Hello,

We sell automation parts online to small machine builders. We want our own air-driven gripper with two parallel fingers, for robot wrists and pick-and-place units. Expect 10,000 a year, in the middle of the market: cost matters, but so does a long working life.

Both fingers must move together about the centre, 5 mm each. Our jaws need them 16.3 mm apart closed and 26.3 mm open. Each jaw takes two M4 screws along the travel, 9 mm apart, the first 5 mm from the fingertip.

At 5 bar, each finger should push outward with 66 N, measured 20 mm out along it. Closing at the same pressure, smooth steel jaws must carry a 0.4 kg part while the arm accelerates at 1 g. It should run 180 cycles a minute on filtered air at 1 to 7 bar, and a finger must stand an end-on push of 147 N.

Please stay within 95 mm long, 55 mm wide, 31 mm thick and 280 g. It must bolt to what our customers already own:
- broad faces: two M5, 30 mm apart, 29 mm from the rear
- narrow sides: two M5, 18.6 mm apart, 35 mm from the rear
- rear: a 21 mm centring boss just under 3 mm high, two M5 on a diagonal (32 mm across the width, 16.8 mm through the thickness), and a 4 mm dowel at a third corner of that rectangle
- M5 air fittings
- position switches for cylinders: 4 mm round, and the T-slot kind with a foot 6.2 mm wide

It works indoors, but may first sit for months in a humid warehouse. Parcels get thrown about, and most of our returns are units that arrive sticking or with something loose. It should need no adjustment out of the box.

The maker is a pneumatics machining shop. Its profile grinder cuts curves as short straight facets, and assembly is by hand with simple fixtures.

Regards

The designer's answer:

**What the forces ask for**

The outward push is the hard number: 66 N on each finger at 5 bar, so 132 N in all. The closing grip asks less. A 0.4 kg part at 1 g on top of gravity weighs 7.85 N. Two smooth jaws at a friction of 0.2 then need 7.85 / (2 × 0.2) = 20 N each.

One piston driving both fingers keeps them centred with nothing to adjust. Two separate pistons would let the softer side give way. At one to one between piston and finger, a 16 mm bore gives 201 mm² × 0.5 MPa = 100 N, only 50 N a finger. A 20 mm bore gives 157 N, or 78.5 N a finger. I take 20 mm and have to keep the friction low. The 8 mm rod leaves 264 mm² for closing: 132 N, or 66 N a finger before friction.

**Turning the push through a right angle**

A 45 degree wedge is the simplest way to turn the motion. At a friction of 0.15, its sloping face alone passes on (1 − 0.15) / (1 + 0.15) = 74 %, which is 58 N. It misses before the fingers have any friction of their own.

Two bell cranks do better. Each turns on a 4 mm shaft, 13 mm to the side of the piston's axis. A forked arm takes the piston's motion from a cross pin, and a ball-ended arm moves the finger. They swing 10.9 degrees to each side of square, so the finger gets between 0.98 and 1.04 times its half of the piston force. Friction at the shaft costs 0.15 × 124 N × 2 mm = 37 N mm out of about 1,060, or under 4 %.

At 7 bar the ball tip carries up to 114 N. That bends the arm to about 130 MPa where it blends into the hub, about a ninth of the 1,200 MPa or so at which hardened, moulded 420 stainless yields. That leaves room for the notch and for fatigue. Both forks share one 3 mm pin, so each is halved to 1.9 mm thick and they pass with 0.2 mm between them. One lever shape then serves both sides. At 20,000 a year, a metal injection mould pays for this shape, and only the bore, fork and tip need grinding.

**Keeping the fingers free under an offset load**

The grip point lies 24.2 mm ahead of the line on which a finger is guided. In a plain slide 18 mm long, the end reactions would be 24.2 / 18 of the grip force each. At 0.15 they take 2 × 1.34 × 0.15 = 40 % of the grip force, and 78.5 N of drive leaves 56 N. So the fingers run on balls.

The travel is short, so the balls needn't recirculate. Six 2.5 mm balls make a row 15 mm long in an 18 mm track. They roll half the stroke, 2.5 mm, within the 3 mm left over. Each finger has two rows, 11 mm apart. At 7 bar the end ball carries 114 × 24.2 × 6.25 / 218.75 = 79 N, where 218.75 mm² is the sum of the squared ball positions.

That load sets the steel. Guide and fingers are high-carbon 420 at 55 HRC, which also resists rust in the warehouse. I put the contact stress at about 2,800 MPa against 3,900 allowed under a standing load, both still to be tested. That sum leaves out the preload and the facets, and the tracks' rolling fatigue life must be worked out before release. The tracks are gothic arches of 1.35 mm radius, so each ball bears at four points and holds the finger in every direction but its travel. Facets 5 degrees apart stand at most 1.3 µm off that arc, so the shop's grinder can make it.

The guide's length follows. On each side of the middle there is 0.2 mm of gap, 18 mm of finger, two 0.8 mm end plates and 5 mm of travel: 24.8 mm in a half-length of 25. Guide and fingers are investment cast close to size and ground after hardening. The end plates are stamped from stainless 304, with ears that shut the balls in.

**The body is the cylinder**

A separate cylinder tube would add walls and joints. I bore the cylinder straight into a block of 6063-T6, 52.8 × 42 × 27.6 mm. The undercut switch grooves would be slow to mill on 10,000 bodies, so they come from an extrusion die: two round grooves in each broad face and a T-slot in each narrow side. The round grooves leave 1.6 mm of wall at the cylinder. After machining, the body is hard anodised for the piston and rod to run in.

The piston is in two turned halves of 6061-T6 that trap a ring magnet for the switches. An M4 screw clamps them to the 303 stainless rod through the rear half's hub, so the soft, rubber-bonded magnet isn't clamped. A turned cap closes the cylinder. At 7 bar it pushes 220 N on its circlip, which is 6.5 MPa on the groove's shoulder. That ring leaves the rear recess clear for the 21 mm boss.

Two equal TPU rings, each 0.5 mm proud, cushion the ends of the stroke. They are notched so that air reaches the whole piston at once.

Both M5 ports are on one narrow side, to either side of the T-slot. Each feeds its chamber through a 1.2 mm drilling. At 30 mm/s, the mean for 180 cycles a minute, air passes it at only 314 / 1.13 × 30 mm/s = 8.3 m/s. The drilling still restrains a hard slam. There are no cables; hoses and switches are the user's.

**Putting it together**

The rod seal goes in first, folded out of a tube, followed by the rod with its cross pin from the front. Piston, magnet, screw, cap and circlip follow from the rear. The levers slide in from the narrow sides with their open forks over the pin. Set screws lock their shafts and end up hidden under the guide.

The guide is filled with fingers and balls on the bench. It then drops onto two dowels, the lever tips enter their sockets, and four M3 screws hold it. Every screw gets thread adhesive. The shafts are 27.2 mm long in a 27.6 mm body, so nothing sticks out there to be knocked.

For service, the guide comes off with its balls still shut in, as long as the fingers are kept from sliding out of its ends. The levers come out next, so that a blade in the rod's head can hold it while the piston screw is undone.

**Check against the brief**

- Travel and gap: met, 5 mm a finger, 16.3 to 26.3 mm, coupled about the centre.
- Opening force: to be tested. The worst point, mid-stroke, has 77 N before friction, so 11 N may be lost.
- 0.4 kg at 1 g: to be tested. It needs 20 N a finger; mid-stroke has 65 N before friction, so 45 N may be lost.
- 180 cycles a minute: to be tested. Heavy jaws will need exhaust throttles.
- 1 to 7 bar: to be tested, for the balls' contact stress at 7 bar and smooth running at 1 bar.
- 147 N end-on: to be tested. It adds about 28 N to the worst ball. On top of the full grip at 7 bar that makes 107 N, and the contact stress rises by about a tenth.
- Size: met, 84.8 × 50 × 27.6 mm within 95 × 55 × 31 mm.
- Mass: met. It is specified at 248 g, from my sum of the pieces, against 280 g.
- Mounting, jaw screws, ports and switch slots: met. The holes are drawn at the brief's spacings, and the slots are 4.1 and 6.4 mm wide for the 4 and 6.2 mm switches. Switching by the magnet is to be tested.
- No adjustment: met for the gripper itself, as its pieces fix the centring and the stroke. Throttles for heavy jaws must be set.
- Humid storage: to be tested. The balls, lever shafts and cross pin aren't stainless and rely on grease; nor are the dowels and the circlip.
- Parcel handling and working life: to be tested.
- Cost: not costed.

Some weak spots stay open. The tracks have no seals, so chips can get in; if the buyer expects chips, the guide needs wipers. The grip is lost when the air fails, as there is no spring, and a swinging arm could then throw a 0.4 kg part at someone. The instructions in the box, not yet written, must therefore call for a guard around the arm, or for pilot-operated check valves at the ports, with a pressure switch on the supply that stops the arm before the trapped air leaks away. Like the hoses, these would be the user's to fit; the buyer has yet to say whether that will do. Folding the rod seal into a closed groove takes skill, but it saves a retainer. If trial fits damage the lips, the groove must be opened and a retainer added. Beside the round switch grooves, the circlip groove leaves only 0.6 mm of wall, though no pressure reaches it there. It does carry the circlip's push at every opening stroke, and again whenever the fingers close fully, so its fatigue strength is still to be calculated. An unthrottled close squashes the ring by an estimated 0.2 mm, and the fingers' inner plates then just meet. With no margin there, their gap and the guide must grow unless the measured squash is smaller.

design.py (build123d, millimetres) builds the pieces and their assembly, and ends with product, the parts list, where each made piece names the folder of its shop programs. Its other words: bodies: what moves as one, the first standing still; joins: how the copies of a body hold; joints: a tree, each at 0 in the pose drawn; flexible: thin and springy; stops: copies that meet at the end of a range; loops: pins that close a linkage; cables: drawn only; order: each copy with the way it comes from, and how far; show: about six seconds of the product at work; stands: false if it is held, hung or bolted down; mounted: what a wall, door or bench holds; along: threaded on before the wire is fixed; part_of: the larger machine; yearly: how many are made in a year; spec: the ratings, loads, sizes and flows of such a product; drives: what moves each axis; tools: tool points with their payload.

FILE: design.py
"""Double-acting pneumatic parallel gripper, 20 mm bore, 10 mm stroke, drawn closed."""

import math

from build123d import *


# x runs along the piston from the body's front face to the rear; the fingers travel along z.
STROKE = 5  # of the piston, and of each finger
CLOSED_GAP = 16.3
RUNNING_PLAY = 0.03  # on the diameter, off the shaft
PRESS = 0.02  # a bought pin's hole is reamed this much under
LEAD_IN = 0.3
SEAL_LEAD, SEAL_LEAD_ANGLE = 0.5, 30  # the cone at a mouth that a seal passes
SEAL_LEAD_L = SEAL_LEAD / math.tan(math.radians(SEAL_LEAD_ANGLE))
EDGE_BREAK = 0.2
ROOT_R = 0.5  # inside corners of hardened pieces
DRILL_POINT = 140
REAM_STOCK = 0.2  # on the diameter
REAM_RUN_OUT = 1
PITCH = {3: 0.5, 4: 0.7, 5: 0.8}  # ISO 261 coarse
TAP_RUN_OUT = 3  # pitches drilled beyond a blind thread

# Body
BODY_L, BODY_T, BODY_W = 52.8, 27.6, 42
BODY_CORNER = 0.5
PROFILE_R = 0.3
CHANNEL_MOUTH, CHANNEL_LIP, CHANNEL_W, CHANNEL_DEPTH = 5.5, 4, 6.4, 8.5
GROOVE_D, GROOVE_MOUTH, GROOVE_SINK, GROOVE_PITCH = 4.1, 3.2, 2, 13.6  # C-slots for 4 mm round cylinder switches
LAND_SINK = 0.4
SLOT_W, SLOT_DEPTH = 11, 13.5
SHAFT_D, SHAFT_X, SHAFT_Z = 4, 6, 13
MOUNT_THREAD = 5
FACE_HOLE_X, FACE_HOLE_PITCH = BODY_L - 29, 30
SIDE_HOLE_X, SIDE_HOLE_PITCH = BODY_L - 35, 18.6
SIDE_HOLE_DEPTH = 8
REAR_HOLE_Y, REAR_HOLE_Z, REAR_HOLE_DEPTH = 8.4, 16, 10
LOCATOR_D, LOCATOR_DEPTH = 4, 4  # 4 H9, for the wrist's dowel
PORT_THREAD, PORT_DEPTH, PORT_Y = 5, 5.5, 7.5  # M5 x 0.8 air ports
OPEN_PORT_X, CLOSE_PORT_X = BODY_L - 10, BODY_L - 23
AIRWAY_D, AIRWAY_DEPTH = 1.2, 15.2  # narrow, to limit the piston's speed
BORE_D = 20
RECESS_D, RECESS_DEPTH = 21, 3  # 21 H9 centring recess
CAP_FLOAT = 0.2  # between seat and circlip, so that the ring always finds its groove
CLIP_GROOVE_D, CLIP_GROOVE_W = 22, 1.1  # DIN 472, bore 21
ROD_D, ROD_PLAY = 8, 0.06  # hard anodising takes 0.025 of the play
GLAND_X, GLAND_D, GLAND_W = 15.5, 11, 2.8  # rod seal groove

# Guide
GUIDE_L, GUIDE_W, GUIDE_H, GUIDE_EDGE = 50, 27.4, 9.5, 0.6
WAY_W, WAY_FLOOR, WAY_CORNER = 12, 4.8, 0.5
BALL_D, BALLS_IN_ROW, BALL_PITCH = 2.5, 6, 2.9  # a row has 3 mm of free track, to roll half the stroke in
TRACK_X, TRACK_Y = -7.3, 5.5  # the line of the balls' centres
ARCH_R, CONTACT_ANGLE = 1.35, 45  # gothic-arch tracks: each ball bears at four points
TRACK_LEAD = 0.4  # leads the balls in at each end of a track
FLUTE_X, FLUTE_W, FLUTE_DEPTH = -5, 2, 0.4
RELIEF_W, RELIEF_DEPTH = 10, 0.4
WINDOW_W, WINDOW_L, WINDOW_R = 6, 11.5, 2
BOLT_THREAD, BOLT_Y, BOLT_Z = 3, 10.2, 18
BOLT_HEAD_D, BOLT_HEAD_H, BOLT_RIM = 5.5, 1.65, 0.4  # ISO 14581 M3
BOLT_DRIVE_D, BOLT_DRIVE_CORE, BOLT_LOBE_R, BOLT_DRIVE_DEPTH = 2.8, 2, 0.6, 0.8  # ISO 10664 T10
BOLT_SEAT_D, BOLT_SEAT_DEPTH = 5.7, 0.6  # a cone below this depth, so that the wall stays whole behind the ball track
BOLT_L, BOLT_CLEAR_D, BOLT_HOLE_DEPTH = 16, 3.4, 8
DOWEL_D, DOWEL_L, DOWEL_Y, DOWEL_PROUD = 2.5, 10, 9.5, 3.5  # ISO 8734
DOWEL_SLIP_D, DOWEL_SLIP_DEPTH = 2.6, 4.5

# Finger
POST_W, POST_T, TIP_X, FINGER_EDGE = 10, 8, -32, 0.4
POST_Z = (CLOSED_GAP + POST_T) / 2
BASE_BACK_X, BASE_FRONT_X, BASE_L, BASE_Z = -5.1, -11.5, 18, 10
JAW_THREAD, JAW_HOLE_END, JAW_HOLE_PITCH = 4, 5, 9
SOCKET_D, SOCKET_DEPTH = 5, 4.2
SOCKET_Z = SHAFT_Z - STROKE / 2

# Stopper plate and its drive pins
PLATE_T, PLATE_W, PLATE_INSET, PLATE_R = 0.8, 9.8, 0.1, 0.5
EAR_Y, EAR_TIP, EAR_ROOT = 6.4, 0.8, 3.8
PIN_SPOTS = [(-6.8, -2.25), (-6.8, 2.25), (-9.8, 0)]
PIN_HEAD_D, PLATE_SINK_D = 1.5, 1.6
PIN_D, PIN_L, PIN_HOLE_DEPTH, PLATE_HOLE_D = 1, 3, 3, 1.2
PIN_OVER, PIN_RIDGE_D, PIN_RIDGE_L = 1.09, 0.3, 1.7  # three ridges, crushed as the pin is driven

# Lever
SWING = math.degrees(math.atan2(STROKE / 2, SHAFT_Z))  # to each side of square
ARM_L = math.hypot(SHAFT_Z, STROKE / 2)
HUB_D, HUB_W = 8, 5
BOSS_ROOT_D, BOSS_END_D, LEVER_W = 6.6, 5.2, SLOT_W - 0.3
ARM_ROOT_D, ARM_NECK_D, ARM_BLEND = 4.8, 3.2, 1
TIP_D, TIP_FLATS = SOCKET_D - RUNNING_PLAY, 4
FORK_W, FORK_T, FORK_L, FORK_R = 6.6, 4, 14.8, 1.2
FORK_STEP, FORK_GAP, FORK_ROOT = 8.5, 0.2, 12.6
SHAFT_L, SHAFT_CENTRE_D = 27.2, 0.8
SET_THREAD, SET_L, SET_KEY, SET_Y, SET_HOLE_DEPTH = 3, 3, 1.5, 9.5, 5.5  # ISO 4026 M3

# Rod and piston
CROSS_PIN_D, CROSS_PIN_L, CROSS_PIN_PRESS = 3, 10, 0.01  # ISO 8734; the walls of the lever slot shut it in
CROSS_PIN_LEAD_L, CROSS_PIN_LEAD_ANGLE, CROSS_PIN_END_R = 0.5, 15, 0.08 * CROSS_PIN_D
FORK_SLOT_W = CROSS_PIN_D + RUNNING_PLAY
ROD_L, ROD_NOSE, ROD_LEAD_L = 30.5, 3, 1
ROD_HEAD_D, ROD_HEAD_L, ROD_FLATS = 12, 7, CROSS_PIN_L
ROD_NECK_D, ROD_NECK_W = 7.7, 1.5  # run-out for the grinding wheel
CLEVIS_W, CLEVIS_DEPTH = 4.4, 7.5
SCREW_THREAD, SCREW_L, SCREW_HEAD_D, SCREW_KEY = 4, 16, 8.96, 2.5  # ISO 10642 M4
SCREW_CLEAR_D, SCREW_SINK_D, ROD_THREAD_DEPTH = 4.2, 9.4, 10
BUMPER_D, BUMPER_BORE, BUMPER_T = 14, 9, 2  # 95 Shore A, one at each end of the stroke
BUMPER_NOTCH_W, BUMPER_NOTCH_DEPTH = 2, 0.5  # lets the air inside the ring while the piston rests on it
POCKET_D, POCKET_DEPTH = 13.7, 1.5  # grips a bumper, in the piston and in the cap
BUMPER_PROUD = BUMPER_T - POCKET_DEPTH
PISTON_D, PISTON_L, PISTON_NOSE_D, PISTON_NOSE_L = 19.85, 8.2, 17, 3.6
ROD_SEAT_DEPTH = 4.5
SEAL_GROOVE_D, SEAL_GROOVE_AT, SEAL_GROOVE_W = 14, 4.6, 2.5
PISTON_SEAL_W, PISTON_SEAL_H = 2.2, 3.4  # free section
GASKET_BORE, GASKET_CORD, GASKET_SEAT_D, GASKET_SEAT_DEPTH = 4, 1, 6.3, 0.8
MAGNET_D, MAGNET_BORE, MAGNET_T = 19, 12, 3
HOLDER_HUB_D, HOLDER_FLANGE_D, HOLDER_FLANGE_T, HOLDER_ROOT_R = 11.8, 17, 1.1, 0.2
HOLDER_HUB_L = 3.1  # the screw clamps through the hub, not through the magnet
SPIGOT_D, SPIGOT_L, SPIGOT_SEAT_DEPTH = 8, 1, 1.2
ROD_SEAL_H, ROD_SEAL_LIP = 2.5, 0.15  # each lip stands out by this before fitting

# Rear cap
CAP_L, CAP_RIM_L, CAP_PLAY = 4.4, 0.5, 0.05
CAP_D, CAP_SPIGOT_D = RECESS_D - CAP_PLAY, BORE_D - CAP_PLAY
CAP_SPIGOT_L = CAP_L - CAP_RIM_L - SEAL_LEAD_L
CAP_RING_BORE, CAP_RING_CORD = 17, 1.5  # it seals in the cylinder itself, and passes the circlip groove untouched
CAP_GROOVE_D, CAP_GROOVE_AT, CAP_GROOVE_W = 17.6, 0.8, 1.9
CLIP_T, CLIP_LUG, CLIP_B, CLIP_HOLE, CLIP_GAP = 1, 4.2, 2.4, 2, 5  # DIN 472 21 x 1

# Places along the axis, fingers closed
AXIS_Z = GUIDE_L / 2
CROSS_PIN_X = SHAFT_X + STROKE / 2
ROD_X = CROSS_PIN_X - ROD_NOSE
PISTON_X = ROD_X + ROD_L - ROD_SEAT_DEPTH
BORE_FLOOR_X = PISTON_X - BUMPER_PROUD - STROKE
MAGNET_X = PISTON_X + PISTON_L
HOLDER_BACK_X = MAGNET_X + HOLDER_HUB_L + HOLDER_FLANGE_T
CAP_X = HOLDER_BACK_X + BUMPER_PROUD  # piston or air holds the cap against the circlip
CAP_SEAT_X = CAP_X + CAP_SPIGOT_L - CAP_FLOAT
CLIP_GROOVE_X = BODY_L - RECESS_DEPTH - CLIP_GROOVE_W
GRIP_X = BASE_FRONT_X - 20  # the rated grip point

# Hole patterns
BOTH = (1, -1)
BOLT_SPOTS = [(a * BOLT_Y, b * BOLT_Z) for a in BOTH for b in (a, -a)]  # y, z
DOWEL_SPOTS = [(a * DOWEL_Y, 0) for a in BOTH]  # y, z
SET_SPOTS = [(a * SET_Y, a * SHAFT_Z) for a in BOTH]  # y, z
REAR_SPOTS = [(-a * REAR_HOLE_Y, a * REAR_HOLE_Z) for a in BOTH]  # y, z
LOCATOR_SPOT = (REAR_HOLE_Y, REAR_HOLE_Z)  # y, z
SHAFT_SPOTS = [(SHAFT_X, a * SHAFT_Z) for a in BOTH]  # x, z
FACE_SPOTS = [(FACE_HOLE_X, a * FACE_HOLE_PITCH / 2) for a in BOTH]  # x, z
SIDE_SPOTS = [(SIDE_HOLE_X, a * SIDE_HOLE_PITCH / 2) for a in BOTH]  # x, y
PORT_SPOTS = [(OPEN_PORT_X, -PORT_Y), (CLOSE_PORT_X, PORT_Y)]  # x, y
JAW_SPOTS = [(TIP_X + JAW_HOLE_END + k * JAW_HOLE_PITCH, 0) for k in range(2)]  # x, y

UP = (Align.CENTER, Align.CENTER, Align.MIN)
DOWN = (Align.CENTER, Align.CENTER, Align.MAX)


def point_length(d):
    return d / 2 / math.tan(math.radians(DRILL_POINT / 2))


def ream_drill(d):
    return round(d - REAM_STOCK, 1)


def tap_drill(thread):
    return thread - PITCH[thread]


def tap_drill_depth(thread, depth):
    return depth + TAP_RUN_OUT * PITCH[thread]


def mouths(points, outward):
    """Places for holes in a face that looks along outward."""
    return Locations(*[Plane(point, z_dir=outward).location for point in points])


def lead_in(d, size=LEAD_IN):
    Cone(d / 2, d / 2 + size, size, align=DOWN, mode=Mode.SUBTRACT)


def spot_hole(d):
    Cone(0, d / 2, d / 2, align=DOWN, mode=Mode.SUBTRACT)


def drilled_hole(d, depth):
    point = Solid.make_cone(d / 2, 0, point_length(d), Plane((0, 0, -depth), z_dir=(0, 0, -1)))
    Cylinder(d / 2, depth, align=DOWN, mode=Mode.SUBTRACT)
    add(point, mode=Mode.SUBTRACT)


def chamfered_hole(d, depth):
    Cylinder(d / 2, depth, align=DOWN, mode=Mode.SUBTRACT)
    lead_in(d)


def tapped_hole(thread, depth):
    chamfered_hole(thread, depth)
    drilled_hole(tap_drill(thread), tap_drill_depth(thread, depth))


def reamed_hole(d, depth):
    chamfered_hole(d, depth)
    drilled_hole(ream_drill(d), depth + REAM_RUN_OUT)


def ring_groove(root_d, outer_d, at, width):
    with Locations((0, 0, at)):
        add(Solid.make_cylinder(outer_d / 2, width) - Solid.make_cylinder(root_d / 2, width), mode=Mode.SUBTRACT)


def rim(part, d, z):
    """The round edge of that diameter at that height."""
    return [e for e in part.edges().filter_by(GeomType.CIRCLE) if abs(2 * e.radius - d) < 1e-4 and abs(e.arc_center.Z - z) < 1e-4]


def switch_grooves():
    """What the extrusion die leaves out of the body's rectangle, in y and z."""
    flare = (CHANNEL_W - CHANNEL_MOUTH) / 2
    lip, floor = BODY_W / 2 - CHANNEL_LIP, BODY_W / 2 - CHANNEL_DEPTH
    with BuildSketch() as grooves:
        Polygon((0, floor), (CHANNEL_W / 2, floor), (CHANNEL_W / 2, lip - flare), (CHANNEL_MOUTH / 2, lip), (CHANNEL_MOUTH / 2, BODY_W / 2), (0, BODY_W / 2), align=None)
        with Locations((BODY_T / 2 - GROOVE_SINK, GROOVE_PITCH / 2)):
            Circle(GROOVE_D / 2)
            Rectangle(2 * GROOVE_SINK, GROOVE_MOUTH, align=(Align.MIN, Align.CENTER))
        with Locations((BODY_T / 2, 0)):
            Rectangle(2 * LAND_SINK, GROOVE_PITCH)
        mirror(about=Plane.YZ)
        mirror(about=Plane.XZ)  # the underside has the same channel
    return grooves.sketch


def body_section():
    """The extruded profile, in y and z."""
    with BuildSketch() as section:
        RectangleRounded(BODY_T, BODY_W, BODY_CORNER)
        add(switch_grooves(), mode=Mode.SUBTRACT)
        channel = [v for v in section.vertices() if abs(v.X) < CHANNEL_W and min(abs(abs(v.Y) - h) for h in (BODY_W / 2, BODY_W / 2 - CHANNEL_DEPTH)) < 1e-4]
        lips = [v for v in section.vertices() if abs(v.Y) < GROOVE_PITCH and abs(v.X) > BODY_T / 2 - LAND_SINK - 1e-4]
        fillet(channel + lips, PROFILE_R)
    return section.sketch


def make_body():
    with BuildPart() as envelope:
        with BuildSketch(Plane.YZ):
            RectangleRounded(BODY_T, BODY_W, BODY_CORNER)
        extrude(amount=BODY_L)
        chamfer(envelope.edges().group_by(Axis.X)[-1], LEAD_IN)
    with BuildPart() as body:
        with BuildSketch(Plane.YZ):
            add(body_section())
        extrude(amount=BODY_L)
        add(envelope.part, mode=Mode.INTERSECT)
        Box(2 * SLOT_DEPTH, SLOT_W, BODY_W, mode=Mode.SUBTRACT)  # lever slot
        with BuildSketch():  # rod bearing, seal groove, cylinder, cap seat, circlip groove, centring recess
            rod, gland, bore, recess, clip = ROD_D / 2, GLAND_D / 2, BORE_D / 2, RECESS_D / 2, CLIP_GROOVE_D / 2
            with BuildLine():
                Polyline((SLOT_DEPTH, 0), (SLOT_DEPTH, rod + SEAL_LEAD), (SLOT_DEPTH + SEAL_LEAD_L, rod),
                         (GLAND_X, rod), (GLAND_X, gland), (GLAND_X + GLAND_W, gland), (GLAND_X + GLAND_W, rod),
                         (BORE_FLOOR_X - LEAD_IN, rod), (BORE_FLOOR_X, rod + LEAD_IN), (BORE_FLOOR_X, bore), (CAP_SEAT_X, bore), (CAP_SEAT_X + SEAL_LEAD_L, recess),
                         (CLIP_GROOVE_X, recess), (CLIP_GROOVE_X, clip), (CLIP_GROOVE_X + CLIP_GROOVE_W, clip), (CLIP_GROOVE_X + CLIP_GROOVE_W, recess),
                         (BODY_L - LEAD_IN, recess), (BODY_L, recess + LEAD_IN), (BODY_L, 0), close=True)
            make_face()
        revolve(axis=Axis.X, mode=Mode.SUBTRACT)
        for side in BOTH:
            with mouths([(x, side * BODY_T / 2, z) for x, z in SHAFT_SPOTS], (0, side, 0)):
                chamfered_hole(SHAFT_D, BODY_T / 2)
            with mouths([(x, side * BODY_T / 2, z) for x, z in FACE_SPOTS], (0, side, 0)):
                chamfered_hole(MOUNT_THREAD, (BODY_T - CHANNEL_MOUTH) / 2 + LEAD_IN)
            with mouths([(x, y, side * BODY_W / 2) for x, y in SIDE_SPOTS], (0, 0, side)):
                tapped_hole(MOUNT_THREAD, SIDE_HOLE_DEPTH)
        with mouths([(x, y, -BODY_W / 2) for x, y in PORT_SPOTS], (0, 0, -1)):
            tapped_hole(PORT_THREAD, PORT_DEPTH)
            drilled_hole(AIRWAY_D, AIRWAY_DEPTH)
        with mouths([(BODY_L, *spot) for spot in REAR_SPOTS], (1, 0, 0)):
            tapped_hole(MOUNT_THREAD, REAR_HOLE_DEPTH)
        with mouths([(BODY_L, *LOCATOR_SPOT)], (1, 0, 0)):
            reamed_hole(LOCATOR_D, LOCATOR_DEPTH)
        with mouths([(0, *spot) for spot in BOLT_SPOTS], (-1, 0, 0)):
            tapped_hole(BOLT_THREAD, BOLT_HOLE_DEPTH)
        with mouths([(0, *spot) for spot in DOWEL_SPOTS], (-1, 0, 0)):
            reamed_hole(DOWEL_D - PRESS, DOWEL_L - DOWEL_PROUD)
        with mouths([(0, *spot) for spot in SET_SPOTS], (-1, 0, 0)):
            chamfered_hole(SET_THREAD, SET_HOLE_DEPTH)
    return body.part


def arch_centre(side, way, flank):
    """Centre of one flank's arc, in the track on that side which is hollowed toward way in y."""
    shift, angle = ARCH_R - BALL_D / 2, math.radians(CONTACT_ANGLE)
    return TRACK_X - flank * shift * math.sin(angle), side * TRACK_Y - way * shift * math.cos(angle)


def track_section(side, way, stock):
    with BuildSketch() as arch:
        with Locations(arch_centre(side, way, 1)):
            Circle(ARCH_R - stock)
        with Locations(arch_centre(side, way, -1)):
            Circle(ARCH_R - stock, mode=Mode.INTERSECT)
    return arch.sketch


def track_lead_ins(middle, length):
    for end in BOTH:
        with mouths([(TRACK_X, side * TRACK_Y, middle + end * length / 2) for side in BOTH], (0, 0, end)):
            spot_hole(BALL_D + 2 * TRACK_LEAD)


def guide_blank(stock=0):
    """The guide without its drilled holes. Stock is left in the tracks and on the way's floor."""
    with BuildPart() as guide:
        Box(GUIDE_H, GUIDE_W, GUIDE_L, align=(Align.MAX, Align.CENTER, Align.CENTER))
        with BuildSketch():
            with Locations((-WAY_FLOOR - stock, 0)):  # the fingers' way
                RectangleRounded(GUIDE_H, WAY_W, WAY_CORNER, align=(Align.MAX, Align.CENTER))
        extrude(amount=GUIDE_L / 2, both=True, mode=Mode.SUBTRACT)
        ends, along = guide.faces().filter_by(Plane.XY).edges(), guide.edges().filter_by(Axis.Z).group_by(Axis.X)
        fillet(ends + along[0] + along[-1], GUIDE_EDGE)
        with BuildSketch():
            for side in BOTH:
                add(track_section(side, side, stock))
            with Locations((FLUTE_X, -GUIDE_W / 2)):  # a flute along one flank
                Trapezoid(FLUTE_W, FLUTE_DEPTH, 45, align=(Align.CENTER, Align.MIN))
            Rectangle(2 * RELIEF_DEPTH, RELIEF_W)
        extrude(amount=GUIDE_L / 2, both=True, mode=Mode.SUBTRACT)
        track_lead_ins(0, GUIDE_L)
        with BuildSketch(Plane.YZ):  # windows for the levers
            with GridLocations(0, 2 * SHAFT_Z, 1, 2):
                RectangleRounded(WINDOW_W, WINDOW_L, WINDOW_R)
        extrude(amount=-GUIDE_H, mode=Mode.SUBTRACT)
    return guide.part


def make_guide():
    with BuildPart() as guide:
        add(guide_blank())
        with mouths([(BOLT_SEAT_DEPTH - GUIDE_H, *spot) for spot in BOLT_SPOTS], (-1, 0, 0)):
            CounterSinkHole(BOLT_CLEAR_D / 2, BOLT_SEAT_D / 2, counter_sink_angle=90)
        with mouths([(0, *spot) for spot in DOWEL_SPOTS], (1, 0, 0)):
            reamed_hole(DOWEL_SLIP_D, DOWEL_SLIP_DEPTH)
    return guide.part


def finger_blank(track_stock=0):
    """The finger without its drilled holes."""
    with BuildPart() as finger:
        with BuildSketch(Plane.XZ) as outline:
            with Locations((BASE_FRONT_X, BASE_Z)):
                Rectangle(BASE_BACK_X - BASE_FRONT_X, BASE_L, align=(Align.MIN, Align.CENTER))
            with Locations((TIP_X, POST_Z)):
                Rectangle(BASE_FRONT_X - TIP_X, POST_T, align=(Align.MIN, Align.CENTER))
            fillet(outline.vertices().group_by(Axis.X)[1].sort_by(Axis.Y)[1:3], ROOT_R)
        extrude(amount=POST_W / 2, both=True)
        fillet([e for e in finger.edges() if e.center().X < BASE_FRONT_X + ROOT_R and abs(e.center().Z - BASE_Z) < BASE_L / 2 - ROOT_R], FINGER_EDGE)
        with BuildSketch(Plane.XY.offset(BASE_Z)):
            for side in BOTH:
                add(track_section(side, -side, track_stock))
        extrude(amount=BASE_L / 2, both=True, mode=Mode.SUBTRACT)
    return finger.part


def make_finger():
    with BuildPart() as finger:
        add(finger_blank())
        track_lead_ins(BASE_Z, BASE_L)
        for side in BOTH:
            with mouths([(x, y, POST_Z + side * POST_T / 2) for x, y in JAW_SPOTS], (0, 0, side)):
                Cylinder(JAW_THREAD / 2, POST_T / 2, align=DOWN, mode=Mode.SUBTRACT)
                lead_in(JAW_THREAD, EDGE_BREAK)
            with mouths([(x, y, BASE_Z + side * BASE_L / 2) for x, y in PIN_SPOTS], (0, 0, side)):
                drilled_hole(PIN_D, PIN_HOLE_DEPTH)
                lead_in(PIN_D)
        with mouths([(BASE_BACK_X, 0, SOCKET_Z)], (1, 0, 0)):
            reamed_hole(SOCKET_D, SOCKET_DEPTH)
    return finger.part


def plate_corners():
    """The stopper plate's outline: an ear on each side closes the ball track."""
    half = [(BASE_BACK_X - PLATE_INSET, PLATE_W / 2), (TRACK_X + EAR_TIP / 2, EAR_Y), (TRACK_X - EAR_TIP / 2, EAR_Y),
            (TRACK_X - EAR_ROOT / 2, PLATE_W / 2), (BASE_FRONT_X + PLATE_INSET, PLATE_W / 2)]
    return half + [(x, -y) for x, y in reversed(half)]


def make_stopper_plate():
    with BuildPart() as plate:
        with BuildSketch() as outline:
            Polygon(*plate_corners(), align=None)
            fillet(outline.vertices(), PLATE_R)
        extrude(amount=PLATE_T)
        with Locations(*[(x, y, PLATE_T) for x, y in PIN_SPOTS]):
            CounterSinkHole(PLATE_HOLE_D / 2, PLATE_SINK_D / 2, counter_sink_angle=90)
    return plate.part


def make_lever(stock=0):
    """Bell crank about z: the ball arm points to -x, the forked arm to -y. Stock is left on tip, fork and bore."""
    with BuildPart() as lever:
        with Locations((-ARM_L, 0, 0)):  # ball tip with two flats
            Sphere(TIP_D / 2 + stock)
            Box(TIP_D - EDGE_BREAK, 2 * TIP_D, TIP_FLATS, mode=Mode.INTERSECT)
        with Locations(Plane((0, 0, 0), x_dir=(0, 1, 0), z_dir=(-1, 0, 0))):
            Cone(ARM_ROOT_D / 2, ARM_NECK_D / 2, ARM_L, align=UP)
        Cylinder(HUB_D / 2, FORK_T)
        for side in BOTH:
            with mouths([(0, 0, side * FORK_T / 2)], (0, 0, side)):
                Cone(HUB_D / 2, BOSS_ROOT_D / 2, (HUB_W - FORK_T) / 2, align=UP)
            with mouths([(0, 0, side * HUB_W / 2)], (0, 0, side)):
                Cone(BOSS_ROOT_D / 2, BOSS_END_D / 2, (LEVER_W - HUB_W) / 2, align=UP)
        arm = lever.faces().filter_by(GeomType.CONE).sort_by(Axis.X)[0]
        fillet(arm.edges().filter_by_position(Axis.X, -HUB_D / 2 - ARM_BLEND, 0), ARM_BLEND)
        with BuildSketch() as fork:
            Rectangle(FORK_W, FORK_L, align=(Align.CENTER, Align.MAX))
            Circle(HUB_D / 2)
            fillet(fork.vertices().filter_by_position(Axis.Y, -FORK_L, -FORK_R), FORK_R)
            with Locations((0, -FORK_ROOT)):
                Circle(FORK_SLOT_W / 2, mode=Mode.SUBTRACT)
                Rectangle(FORK_SLOT_W - 2 * stock, FORK_L, align=(Align.CENTER, Align.MAX), mode=Mode.SUBTRACT)
            chamfer(fork.vertices().group_by(Axis.Y)[0].sort_by(Axis.X)[1:3], LEAD_IN + stock)
        extrude(amount=FORK_T / 2, both=True)
        with BuildSketch(Plane.YZ):  # halved, so that the two forks pass each other
            with Locations((-FORK_STEP, FORK_GAP / 2)):
                RectangleRounded(FORK_L, FORK_T, ROOT_R, align=(Align.MAX, Align.MAX))
        extrude(amount=FORK_W, both=True, mode=Mode.SUBTRACT)
        for side in BOTH:
            with mouths([(0, 0, side * LEVER_W / 2)], (0, 0, side)):
                Cylinder(SHAFT_D / 2 - stock, LEVER_W / 2, align=DOWN, mode=Mode.SUBTRACT)
                lead_in(SHAFT_D - 2 * stock, LEAD_IN + stock)
    return lever.part


def make_lever_shaft():
    with BuildPart() as shaft:
        Cylinder((SHAFT_D - RUNNING_PLAY) / 2, SHAFT_L)
        chamfer(shaft.edges().filter_by(GeomType.CIRCLE), LEAD_IN)
        with Locations((0, 0, SHAFT_L / 2)):
            spot_hole(SHAFT_CENTRE_D)
    return shaft.part


def make_rod():
    """The nose is at z = 0."""
    r = (ROD_D - ROD_PLAY) / 2
    with BuildPart() as rod:
        with BuildSketch(Plane.XZ):
            Polygon((0, 0), (ROD_HEAD_D / 2, 0), (ROD_HEAD_D / 2, ROD_HEAD_L), (r, ROD_HEAD_L), (r, ROD_L - ROD_LEAD_L), (r - LEAD_IN, ROD_L), (0, ROD_L), align=None)
        revolve(axis=Axis.Z)
        chamfer(rim(rod, ROD_HEAD_D, 0) + rim(rod, ROD_HEAD_D, ROD_HEAD_L), LEAD_IN)
        ring_groove(ROD_NECK_D, ROD_D, ROD_HEAD_L, ROD_NECK_W)
        Box(2 * ROD_HEAD_D, ROD_FLATS, ROD_L, align=UP, mode=Mode.INTERSECT)
        Box(2 * ROD_HEAD_D, CLEVIS_W, CLEVIS_DEPTH, align=UP, mode=Mode.SUBTRACT)
        with mouths([(0, -ROD_FLATS / 2, ROD_NOSE)], (0, -1, 0)):
            chamfered_hole(CROSS_PIN_D - CROSS_PIN_PRESS, ROD_FLATS)
        with Locations((0, 0, ROD_L)):
            Cylinder(SCREW_THREAD / 2, ROD_THREAD_DEPTH, align=DOWN, mode=Mode.SUBTRACT)
            drilled_hole(tap_drill(SCREW_THREAD), tap_drill_depth(SCREW_THREAD, ROD_THREAD_DEPTH))
    return rod.part


def make_piston():
    """The face toward the rod is at z = 0."""
    with BuildPart() as piston:
        Cylinder(PISTON_NOSE_D / 2, PISTON_NOSE_L, align=UP)
        with Locations((0, 0, PISTON_L)):
            Cylinder(PISTON_D / 2, PISTON_L - PISTON_NOSE_L, align=DOWN)
        chamfer(rim(piston, PISTON_NOSE_D, 0) + rim(piston, PISTON_D, PISTON_NOSE_L) + rim(piston, PISTON_D, PISTON_L), EDGE_BREAK)
        ring_groove(SEAL_GROOVE_D, BORE_D, SEAL_GROOVE_AT, SEAL_GROOVE_W)
        with mouths([(0, 0, 0)], (0, 0, -1)):
            chamfered_hole(POCKET_D, POCKET_DEPTH)
            CounterBoreHole(SCREW_CLEAR_D / 2, GASKET_SEAT_D / 2, ROD_SEAT_DEPTH + GASKET_SEAT_DEPTH)
        with mouths([(0, 0, POCKET_DEPTH)], (0, 0, -1)):
            chamfered_hole(ROD_D, ROD_SEAT_DEPTH - POCKET_DEPTH)
        with Locations((0, 0, PISTON_L)):
            chamfered_hole(SPIGOT_D, SPIGOT_SEAT_DEPTH)
    return piston.part


def make_magnet_holder():
    """The piston's rear half; the shoulder that bears on the piston is at z = 0."""
    back = HOLDER_HUB_L + HOLDER_FLANGE_T
    with BuildPart() as holder:
        Cylinder((SPIGOT_D - RUNNING_PLAY) / 2, SPIGOT_L, align=DOWN)
        Cylinder(HOLDER_HUB_D / 2, HOLDER_HUB_L, align=UP)
        with Locations((0, 0, back)):
            Cylinder(HOLDER_FLANGE_D / 2, HOLDER_FLANGE_T, align=DOWN)
            CounterSinkHole(SCREW_CLEAR_D / 2, SCREW_SINK_D / 2, counter_sink_angle=90)
        chamfer(rim(holder, SPIGOT_D - RUNNING_PLAY, -SPIGOT_L) + rim(holder, HOLDER_HUB_D, 0), LEAD_IN)
        fillet(rim(holder, HOLDER_HUB_D, HOLDER_HUB_L), HOLDER_ROOT_R)
    return holder.part


def make_rear_cap():
    """The face toward the piston is at z = 0."""
    with BuildPart() as cap:
        with BuildSketch(Plane.XZ):
            Polygon((0, 0), (CAP_SPIGOT_D / 2, 0), (CAP_SPIGOT_D / 2, CAP_SPIGOT_L), (CAP_D / 2, CAP_L - CAP_RIM_L), (CAP_D / 2, CAP_L), (0, CAP_L), align=None)
        revolve(axis=Axis.Z)
        chamfer(rim(cap, CAP_SPIGOT_D, 0), LEAD_IN)
        ring_groove(CAP_GROOVE_D, RECESS_D, CAP_GROOVE_AT, CAP_GROOVE_W)
        with mouths([(0, 0, 0)], (0, 0, -1)):
            chamfered_hole(POCKET_D, POCKET_DEPTH)
    return cap.part


def make_bumper():
    """Notched on both faces, so that it goes in either way up."""
    with BuildPart() as bumper:
        Cylinder(BUMPER_D / 2, BUMPER_T, align=UP)
        Hole(BUMPER_BORE / 2)
        Box(2 * BUMPER_D, BUMPER_NOTCH_W, BUMPER_NOTCH_DEPTH, align=UP, mode=Mode.SUBTRACT)
        with Locations((0, 0, BUMPER_T)):
            Box(BUMPER_NOTCH_W, 2 * BUMPER_D, BUMPER_NOTCH_DEPTH, align=DOWN, mode=Mode.SUBTRACT)
    return bumper.part


# Bought parts


def make_magnet():
    with BuildPart() as magnet:
        Cylinder(MAGNET_D / 2, MAGNET_T, align=UP)
        Hole(MAGNET_BORE / 2)
    return magnet.part


def make_piston_seal():
    with BuildPart() as seal:
        with BuildSketch(Plane.XZ):
            with Locations(((SEAL_GROOVE_D + PISTON_SEAL_H) / 2, 0)):
                SlotOverall(PISTON_SEAL_H, PISTON_SEAL_W)
                with GridLocations(0, 1.4 * PISTON_SEAL_W, 1, 2):  # the waist holds grease and keeps the seal soft
                    Circle(0.3 * PISTON_SEAL_W, mode=Mode.SUBTRACT)
        revolve(axis=Axis.Z)
    return seal.part


def make_rod_seal():
    """U-cup: the heel is at z = 0, the lips open toward the pressure."""
    inner, outer, h, lip = ROD_D / 2, GLAND_D / 2, ROD_SEAL_H, ROD_SEAL_LIP
    middle = (inner + outer) / 2
    with BuildPart() as seal:
        with BuildSketch(Plane.XZ):
            Polygon((inner + lip / 2, 0), (outer - lip / 2, 0), (outer - lip / 2, 0.4 * h), (outer + lip, 0.85 * h), (outer - lip, h), (middle + 2 * lip, h), (middle + lip, h / 2),
                    (middle - lip, h / 2), (middle - 2 * lip, h), (inner + lip, h), (inner - lip, 0.85 * h), (inner + lip / 2, 0.4 * h), align=None)
        revolve(axis=Axis.Z)
    return seal.part


def o_ring(bore, cord):
    with BuildPart() as ring:
        Torus((bore + cord) / 2, cord / 2)
    return ring.part


def make_cap_o_ring():
    return o_ring(CAP_RING_BORE, CAP_RING_CORD)


def make_piston_gasket():
    return o_ring(GASKET_BORE, GASKET_CORD)


def make_circlip():
    outer = CLIP_GROOVE_D / 2
    reach, across = outer - CLIP_LUG + CLIP_HOLE, CLIP_GAP / 2 + CLIP_HOLE  # a plier hole from the middle of the ring, and of the gap
    turn = math.asin(across / reach)
    with BuildPart() as ring:
        with BuildSketch() as flat:
            Circle(outer + CLIP_B)
            with Locations((0, -0.2 * CLIP_B)):
                Circle(outer - 0.8 * CLIP_B, mode=Mode.SUBTRACT)  # off centre: the ring thins towards its lugs
            with Locations(Location((0, 0, 0), (0, 0, math.degrees(turn)))):
                with Locations((-CLIP_GAP / 4, -outer)):
                    Rectangle(2 * CLIP_HOLE + CLIP_GAP / 2, 2 * CLIP_LUG)
            mirror(about=Plane.YZ)
            Circle(outer, mode=Mode.INTERSECT)
            Rectangle(CLIP_GAP, 2 * outer, align=(Align.CENTER, Align.MAX), mode=Mode.SUBTRACT)
            fillet(flat.vertices(), 0.2 * CLIP_B)
            with Locations(*[(side * across, -reach * math.cos(turn)) for side in BOTH]):
                Circle(CLIP_HOLE / 2, mode=Mode.SUBTRACT)
        extrude(amount=CLIP_T)
    return ring.part


def make_ball():
    with BuildPart() as ball:
        Sphere(BALL_D / 2)
    return ball.part


def make_cross_pin():
    """The end that goes in first is at z = 0."""
    r = CROSS_PIN_D / 2
    with BuildPart() as pin:
        with Locations((0, 0, CROSS_PIN_LEAD_L)):
            Cylinder(r, CROSS_PIN_L - CROSS_PIN_LEAD_L, align=UP)
        fillet(rim(pin, CROSS_PIN_D, CROSS_PIN_L), CROSS_PIN_END_R)
        Cone(r - CROSS_PIN_LEAD_L * math.tan(math.radians(CROSS_PIN_LEAD_ANGLE)), r, CROSS_PIN_LEAD_L, align=UP)
    return pin.part


def make_dowel():
    with BuildPart() as pin:
        Cylinder(DOWEL_D / 2, DOWEL_L, align=UP)
        chamfer(pin.edges().filter_by(GeomType.CIRCLE), LEAD_IN)
    return pin.part


def make_drive_pin():
    """The top of the countersunk head is at z = 0."""
    with BuildPart() as pin:
        Cylinder(PIN_D / 2, PIN_L, align=DOWN)
        chamfer(rim(pin, PIN_D, -PIN_L), EDGE_BREAK)
        Cone(PIN_D / 2, PIN_HEAD_D / 2, (PIN_HEAD_D - PIN_D) / 2, align=DOWN)
        with Locations((0, 0, -PLATE_T)), PolarLocations((PIN_OVER - PIN_RIDGE_D) / 2, 3, start_angle=60):
            Cylinder(PIN_RIDGE_D / 2, PIN_RIDGE_L, align=DOWN)
    return pin.part


def hex_socket(key, top, depth):
    with BuildSketch(Plane.XY.offset(top)) as socket:
        RegularPolygon(key / 2, 6, major_radius=False)
    extrude(socket.sketch, amount=-depth, mode=Mode.SUBTRACT)


def make_guide_screw():
    """The top of the countersunk head is at z = 0."""
    with BuildPart() as screw:
        Cylinder(BOLT_THREAD / 2, BOLT_L, align=DOWN)
        chamfer(rim(screw, BOLT_THREAD, -BOLT_L), LEAD_IN)
        Cylinder(BOLT_HEAD_D / 2, BOLT_RIM, align=DOWN)
        with Locations((0, 0, -BOLT_RIM)):
            Cone(BOLT_THREAD / 2, BOLT_HEAD_D / 2, BOLT_HEAD_H - BOLT_RIM, align=DOWN)
        with BuildSketch():
            Circle(BOLT_DRIVE_D / 2)
            with PolarLocations(BOLT_DRIVE_CORE / 2 + BOLT_LOBE_R, 6):
                Circle(BOLT_LOBE_R, mode=Mode.SUBTRACT)
        extrude(amount=-BOLT_DRIVE_DEPTH, mode=Mode.SUBTRACT)
    return screw.part


def make_piston_screw():
    with BuildPart() as screw:
        Cylinder(SCREW_THREAD / 2, SCREW_L, align=DOWN)
        chamfer(rim(screw, SCREW_THREAD, -SCREW_L), LEAD_IN)
        Cone(SCREW_THREAD / 2, SCREW_HEAD_D / 2, (SCREW_HEAD_D - SCREW_THREAD) / 2, align=DOWN)
        hex_socket(SCREW_KEY, 0, 0.7 * SCREW_KEY)
    return screw.part


def make_set_screw():
    with BuildPart() as screw:
        Cylinder(SET_THREAD / 2, SET_L, align=DOWN)
        chamfer(rim(screw, SET_THREAD, -SET_L), LEAD_IN)
        hex_socket(SET_KEY, 0, SET_KEY)
    return screw.part


# Places

CENTRE = Pos(0, 0, AXIS_Z)
HALVES = [CENTRE, CENTRE * Rot(180, 0, 0)]  # the upper and the lower finger with all that belongs to it
LEVER_PLACE = Pos(SHAFT_X, 0, SHAFT_Z) * Rot(0, -SWING, 0) * Rot(90, 0, 0)
PLATE_PLACES = [half * end for half in HALVES for end in (Pos(0, 0, BASE_Z - BASE_L / 2) * Rot(180, 0, 0), Pos(0, 0, BASE_Z + BASE_L / 2))]
PIN_TOP = PLATE_T - (PLATE_SINK_D - PIN_HEAD_D) / 2
BALL_SPOTS = [(TRACK_X, side * TRACK_Y, BASE_Z + (k - (BALLS_IN_ROW - 1) / 2) * BALL_PITCH) for k in range(BALLS_IN_ROW) for side in BOTH]
BOLT_X = BOLT_SEAT_DEPTH + (BOLT_SEAT_D - BOLT_HEAD_D) / 2 - BOLT_RIM - GUIDE_H
SET_X = SHAFT_X - (SHAFT_D - RUNNING_PLAY) / 2 - SET_L


def rearward(x, y=0, z=0):
    return CENTRE * Pos(x, y, z) * Rot(0, 90, 0)


def forward(x, y=0, z=0):
    return CENTRE * Pos(x, y, z) * Rot(0, -90, 0)

if __name__ == "__main__":
    finger, plate, lever, shaft, bumper = make_finger(), make_stopper_plate(), make_lever(), make_lever_shaft(), make_bumper()
    ball, drive_pin, dowel, guide_screw, set_screw = make_ball(), make_drive_pin(), make_dowel(), make_guide_screw(), make_set_screw()
    assembly = Compound(children=[
        CENTRE * make_body(),  # Body-1
        CENTRE * make_guide(),  # Guide-1
        *[half * finger for half in HALVES],  # Finger
        *[place * plate for place in PLATE_PLACES],  # Stopper plate
        *[place * Pos(x, y, PIN_TOP) * drive_pin for place in PLATE_PLACES for x, y in PIN_SPOTS],  # Drive pin
        *[half * Pos(*spot) * ball for half in HALVES for spot in BALL_SPOTS],  # Ball
        *[half * LEVER_PLACE * lever for half in HALVES],  # Lever
        *[CENTRE * Pos(x, 0, z) * Rot(90, 0, 0) * shaft for x, z in SHAFT_SPOTS],  # Lever shaft
        *[forward(SET_X, *spot) * set_screw for spot in SET_SPOTS],  # Set screw
        *[rearward(-DOWEL_PROUD, *spot) * dowel for spot in DOWEL_SPOTS],  # Dowel
        *[forward(BOLT_X, *spot) * guide_screw for spot in BOLT_SPOTS],  # Guide screw
        rearward(GLAND_X) * make_rod_seal(),  # Rod seal-1
        rearward(ROD_X) * make_rod(),  # Rod-1
        CENTRE * Pos(CROSS_PIN_X, ROD_FLATS / 2, 0) * Rot(90, 0, 0) * make_cross_pin(),  # Cross pin-1
        *[rearward(x - BUMPER_PROUD) * bumper for x in (PISTON_X, CAP_X)],  # Bumper
        rearward(PISTON_X) * make_piston(),  # Piston-1
        rearward(PISTON_X + ROD_SEAT_DEPTH + GASKET_SEAT_DEPTH / 2) * make_piston_gasket(),  # Piston gasket-1
        rearward(PISTON_X + SEAL_GROOVE_AT + SEAL_GROOVE_W / 2) * make_piston_seal(),  # Piston seal-1
        rearward(MAGNET_X) * make_magnet(),  # Magnet-1
        rearward(MAGNET_X) * make_magnet_holder(),  # Magnet holder-1
        rearward(HOLDER_BACK_X - (SCREW_SINK_D - SCREW_HEAD_D) / 2) * make_piston_screw(),  # Piston screw-1
        rearward(CAP_X) * make_rear_cap(),  # Rear cap-1
        rearward(CAP_X + CAP_GROOVE_AT + CAP_GROOVE_W / 2) * make_cap_o_ring(),  # Cap O-ring-1
        rearward(CAP_X + CAP_L) * make_circlip(),  # Circlip-1
    ])


def copies(name, first, count):
    return [f"{name}-{first + k}" for k in range(count)]


def female(thread, start, end):
    return {"male": False, "d": thread, "pitch": PITCH[thread], "from": list(start), "to": list(end)}


def put(names, way, travel):
    return {"put": names, "from": list(way), "travel": travel}


def plate_pins(plate):
    return copies("Drive pin", (plate - 1) * len(PIN_SPOTS) + 1, len(PIN_SPOTS))


def finger_balls(n):
    return copies("Ball", (n - 1) * len(BALL_SPOTS) + 1, len(BALL_SPOTS))


def finger_steps(n, way):
    """A finger takes its inner plate and slides into the guide, where a nest holds its post in line with the tracks."""
    outward, inward = (0, 0, way), (0, 0, -way)
    return [{"group": f"finger {n}", "steps": [{"put": [f"Finger-{n}"]}, put([f"Stopper plate-{2 * n - 1}"], inward, 10), put(plate_pins(2 * n - 1), inward, 10)]},
            put([f"@finger {n}"], outward, 30)]


def ball_steps(n, way):
    """A feed tube pushes the balls in pair by pair, and the outer plate closes them in. The fingers butt, and an anvil under the far one takes the press."""
    outward = (0, 0, way)
    return [*[put(finger_balls(n)[2 * k:2 * k + 2], outward, 30) for k in range(BALLS_IN_ROW)],
            put([f"Stopper plate-{2 * n}"], outward, 15), put(plate_pins(2 * n), outward, 15)]


SIDES = [("upper", 1, 1), ("lower", 2, -1)]  # name, copy, way along z
FRONT, REAR = (-1, 0, 0), (1, 0, 0)
RATED_BAR, MOST_BAR = 5, 7
OPENING_FORCE = 66  # N a finger at the rated pressure
WORK_W = 20
PUSH_AREA = math.pi * BORE_D ** 2 / 4
PULL_AREA = PUSH_AREA - math.pi * ROD_D ** 2 / 4

product = {
    "name": "Pneumatic parallel gripper, 20 mm bore, double acting",
    "yearly": 10000,
    "pieces": {
        "Body": {"folder": "body", "material": "aluminium 6063-T6", "finish": "anodised aluminium",
                 "threads": [*[female(BOLT_THREAD, (0, *spot), (BOLT_HOLE_DEPTH, *spot)) for spot in BOLT_SPOTS],
                             *[female(SET_THREAD, (0, *spot), (SET_HOLE_DEPTH, *spot)) for spot in SET_SPOTS]]},
        "Guide": {"folder": "guide", "material": "stainless steel 420", "finish": "stainless steel"},
        "Finger": {"folder": "finger", "material": "stainless steel 420", "finish": "stainless steel"},
        "Stopper plate": {"folder": "stopper_plate", "material": "stainless steel 304", "finish": "stainless steel"},
        "Lever": {"folder": "lever", "material": "stainless steel 420", "finish": "dark steel"},
        "Lever shaft": {"folder": "lever_shaft", "material": "bearing steel 100Cr6", "finish": "blackened steel"},
        "Rod": {"folder": "rod", "material": "stainless steel 303", "finish": "stainless steel"},
        "Piston": {"folder": "piston", "material": "aluminium 6061-T6", "finish": "anodised aluminium"},
        "Magnet holder": {"folder": "magnet_holder", "material": "aluminium 6061-T6", "finish": "aluminium"},
        "Rear cap": {"folder": "rear_cap", "material": "aluminium 6061-T6", "finish": "anodised aluminium"},
        "Bumper": {"folder": "bumper", "material": "TPU", "finish": "#d9b45a plastic"},
        "Ball": {"bought": f"BALL {BALL_D}"},  # picked in steps of 2 microns for a light preload, drawn just touching
        "Drive pin": {"bought": "grooved pin 1 x 3, countersunk head, stainless", "material": "stainless steel", "finish": "stainless steel", "grams": 0.02},
        "Cross pin": {"bought": "hardened dowel pin 3 m6 x 10, steel, ISO 8734", "material": "hardened steel, 60 HRC", "finish": "ground steel", "grams": 0.55},
        "Dowel": {"bought": "hardened dowel pin 2.5 m6 x 10, steel, ISO 8734", "material": "hardened steel, 60 HRC", "finish": "ground steel", "grams": 0.39},
        "Guide screw": {"bought": f"countersunk screw M{BOLT_THREAD} x {BOLT_L}, T10 socket, stainless, ISO 14581", "material": "stainless steel", "finish": "stainless steel", "grams": 0.8,
                        "threads": [{"male": True, "d": BOLT_THREAD, "pitch": PITCH[BOLT_THREAD], "from": [0, 0, -BOLT_HEAD_H], "to": [0, 0, -BOLT_L]}]},
        "Set screw": {"bought": f"ISO4026 M{SET_THREAD}x{SET_L}"},
        "Piston screw": {"bought": f"ISO10642 M{SCREW_THREAD}x{SCREW_L}", "finish": "stainless steel"},
        "Magnet": {"bought": "ring magnet 19 x 12 x 3, magnetised along, rubber-bonded ferrite", "material": "bonded ferrite", "finish": "dark grey plastic", "grams": 1.9},
        "Piston seal": {"bought": "pneumatic piston seal 20 x 14 x 2.2, double acting, NBR", "material": "rubber NBR", "finish": "black rubber", "grams": 0.4},
        "Rod seal": {"bought": "pneumatic rod seal 8 x 11 x 2.5, NBR u-cup", "material": "rubber NBR", "finish": "black rubber", "grams": 0.1},
        "Piston gasket": {"bought": f"ORING {GASKET_BORE}x{GASKET_CORD}", "material": "rubber NBR"},
        "Cap O-ring": {"bought": f"ORING {CAP_RING_BORE}x{CAP_RING_CORD}", "material": "rubber NBR"},
        "Circlip": {"bought": "bore circlip DIN 472 21 x 1, groove 22 x 1.1", "material": "spring steel", "finish": "blackened spring steel", "grams": 0.95, "flexible": True},
    },
    "bodies": {
        "frame": ["Body-1", "Guide-1"],
        "piston": ["Rod-1", "Cross pin-1", "Bumper-1", "Piston-1", "Piston gasket-1", "Piston seal-1", "Magnet-1", "Magnet holder-1", "Piston screw-1"],
        **{f"{side} lever": [f"Lever-{n}"] for side, n, way in SIDES},
        **{f"{side} finger": [f"Finger-{n}", *copies("Stopper plate", 2 * n - 1, 2), *plate_pins(2 * n - 1), *plate_pins(2 * n), *finger_balls(n)] for side, n, way in SIDES},
    },
    "joins": [
        ["Cross pin-1", "Rod-1", "press"],
        ["Bumper-1", "Piston-1", "press"],
        ["Bumper-2", "Rear cap-1", "press"],
        *[[dowel, "Body-1", "press"] for dowel in copies("Dowel", 1, 2)],
        *[[pin, f"Finger-{n}", "press"] for side, n, way in SIDES for pin in plate_pins(2 * n - 1) + plate_pins(2 * n)],
        # Thread adhesive locks every screw: the piston screw at 1.4 N m, the guide screws at 1.2, the set screws at 0.6.
        ["Piston screw-1", "Rod-1", "glue"],
        *[[screw, "Body-1", "glue"] for screw in copies("Guide screw", 1, 4) + copies("Set screw", 1, 2)],
    ],
    "joints": [
        {"name": "piston", "type": "slide", "on": "frame", "moves": "piston", "at": [PISTON_X, 0, AXIS_Z], "axis": list(FRONT), "range": [0, STROKE]},
        *[{"name": f"{side} lever", "type": "hinge", "on": "frame", "moves": f"{side} lever", "at": [SHAFT_X, 0, AXIS_Z + way * SHAFT_Z], "axis": [0, way, 0], "range": [0, 2 * SWING]} for side, n, way in SIDES],
        *[{"name": f"{side} finger", "type": "slide", "on": "frame", "moves": f"{side} finger", "at": [TRACK_X, 0, AXIS_Z + way * BASE_Z], "axis": [0, 0, way], "range": [0, STROKE]} for side, n, way in SIDES],
    ],
    "loops": [
        # the cross pin runs in each lever's fork
        *[{"type": "slot", "between": [f"{side} lever", "piston"], "at": [CROSS_PIN_X, 0, AXIS_Z], "axis": [0, 1, 0], "along": [-STROKE / 2 / ARM_L, 0, way * SHAFT_Z / ARM_L]} for side, n, way in SIDES],
        # each lever's ball tip runs in its finger's socket
        *[{"type": "slot", "between": [f"{side} finger", f"{side} lever"], "at": [SHAFT_X - SHAFT_Z, 0, AXIS_Z + way * SOCKET_Z], "axis": [0, 1, 0], "along": [1, 0, 0]} for side, n, way in SIDES],
    ],
    "stops": [{"joint": "piston", "at": 0, "between": ["Magnet holder-1", "Bumper-2"]},
              {"joint": "piston", "at": STROKE, "between": ["Bumper-1", "Body-1"]}],
    # Rated and peak are the weaker, closing stroke at 5 and 7 bar; the speed is the mean at 180 cycles a minute.
    "drives": [{"joint": "piston", "by": ["Body-1", "Piston-1"], "rated": round(PULL_AREA * RATED_BAR / 10), "peak": round(PULL_AREA * MOST_BAR / 10), "speed": 30, "brake": False}],
    "tools": [{"on": "Finger-1", "at": [GRIP_X, 0, AXIS_Z + CLOSED_GAP / 2], "payload_kg": 0.4}],
    # Supply: air at 1 to 7 bar from a 5/2 valve outside, with an exhaust throttle in each line; the rear port opens the fingers, the front port closes them.
    # Nothing in it is electric: the user's 24 V switches slide into the grooves and sense the piston's magnet.
    "cables": [],
    "order": [
        {"put": ["Body-1"]},
        put(["Rod seal-1"], FRONT, 30),  # pushed folded out of a tube that sits in the lead-in; a plug from the rear stops it at its groove
        put(copies("Dowel", 1, 2), FRONT, 15),
        {"group": "rod", "steps": [{"put": ["Rod-1"]}, put(["Cross pin-1"], (0, -1, 0), 15)]},  # pressed down to the anvil under the far flat, with a forked shim in the clevis
        put(["@rod"], FRONT, 45),  # its tapered end enters the seal from the heel
        {"group": "piston", "steps": [
            {"put": ["Piston-1"]},
            put(["Bumper-1"], FRONT, 15),
            put(["Piston gasket-1"], FRONT, 15),  # grease keeps it in its seat
            put(["Piston seal-1"], REAR, 15),
            put(["Magnet-1"], REAR, 15),
            put(["Magnet holder-1"], REAR, 15)]},
        put(["@piston"], REAR, 30),
        put(["Piston screw-1"], REAR, 35),  # a blade in the clevis takes the torque
        {"group": "cap", "steps": [{"put": ["Rear cap-1"]}, put(["Bumper-2"], FRONT, 10), put(["Cap O-ring-1"], FRONT, 10)]},
        put(["@cap"], REAR, 20),
        put(["Circlip-1"], REAR, 15),
        *[put([f"Lever-{n}"], (-STROKE / 2 / ARM_L, 0, way * SHAFT_Z / ARM_L), 30) for side, n, way in SIDES],
        put(copies("Lever shaft", 1, 2), (0, -1, 0), 35),
        put(copies("Set screw", 1, 2), FRONT, 15),
        {"group": "guide", "steps": [{"put": ["Guide-1"]}, *[step for stage in (finger_steps, ball_steps) for side, n, way in SIDES for step in stage(n, way)]]},
        put(["@guide"], FRONT, 25),
        put(copies("Guide screw", 1, 4), FRONT, 40),
    ],
    "show": [{"move": {"piston": STROKE}, "seconds": 1},
             {"move": {"piston": (WORK_W - CLOSED_GAP) / 2}, "seconds": 0.8},
             {"move": {"piston": (WORK_W - CLOSED_GAP) / 2}, "seconds": 0.8},
             {"move": {"piston": STROKE}, "seconds": 0.8},
             {"move": {"piston": 0}, "seconds": 1},
             *[{"move": {"piston": end}, "seconds": 0.4} for end in (STROKE, 0, STROKE, 0)]],
    "stands": False,
    "mounted": ["Body-1"],
    "part_of": "robot arm",
    "spec": {
        "size": [BODY_L - TIP_X, BODY_T, GUIDE_L],
        "grams": 248,
        "mates": [["Body-1", "M5"], ["Finger-1", "M4"], ["Finger-2", "M4"]],
        "work": [{"drive": "piston", "by": "fluid", "out": f"{side} finger", "travel": STROKE, "newtons": OPENING_FORCE, "rated": round(PUSH_AREA * RATED_BAR / 10)} for side, n, way in SIDES],
        "loads": [{"in": "Body-1", "bar": MOST_BAR},
                  *[{"on": f"Finger-{n}", "newtons": OPENING_FORCE * MOST_BAR / RATED_BAR, "way": [0, 0, -way], "at": [GRIP_X, 0, AXIS_Z + way * (POST_Z + POST_T / 2)]} for side, n, way in SIDES],
                  {"on": "Finger-1", "newtons": 147, "way": list(REAR), "at": [TIP_X, 0, AXIS_Z + POST_Z]}],
        "flows": [{"of": "air", "bar": MOST_BAR, "in": [OPEN_PORT_X, -PORT_Y, AXIS_Z - BODY_W / 2 + 1], "out": [HOLDER_BACK_X - HOLDER_FLANGE_T / 2, 0, AXIS_Z + (BORE_D + HOLDER_FLANGE_D) / 4], "bore": 1},
                  {"of": "air", "bar": MOST_BAR, "in": [CLOSE_PORT_X, PORT_Y, AXIS_Z - BODY_W / 2 + 1], "out": [CLOSE_PORT_X, 0, AXIS_Z + (BORE_D + PISTON_NOSE_D) / 4], "bore": 1}],
    },
}
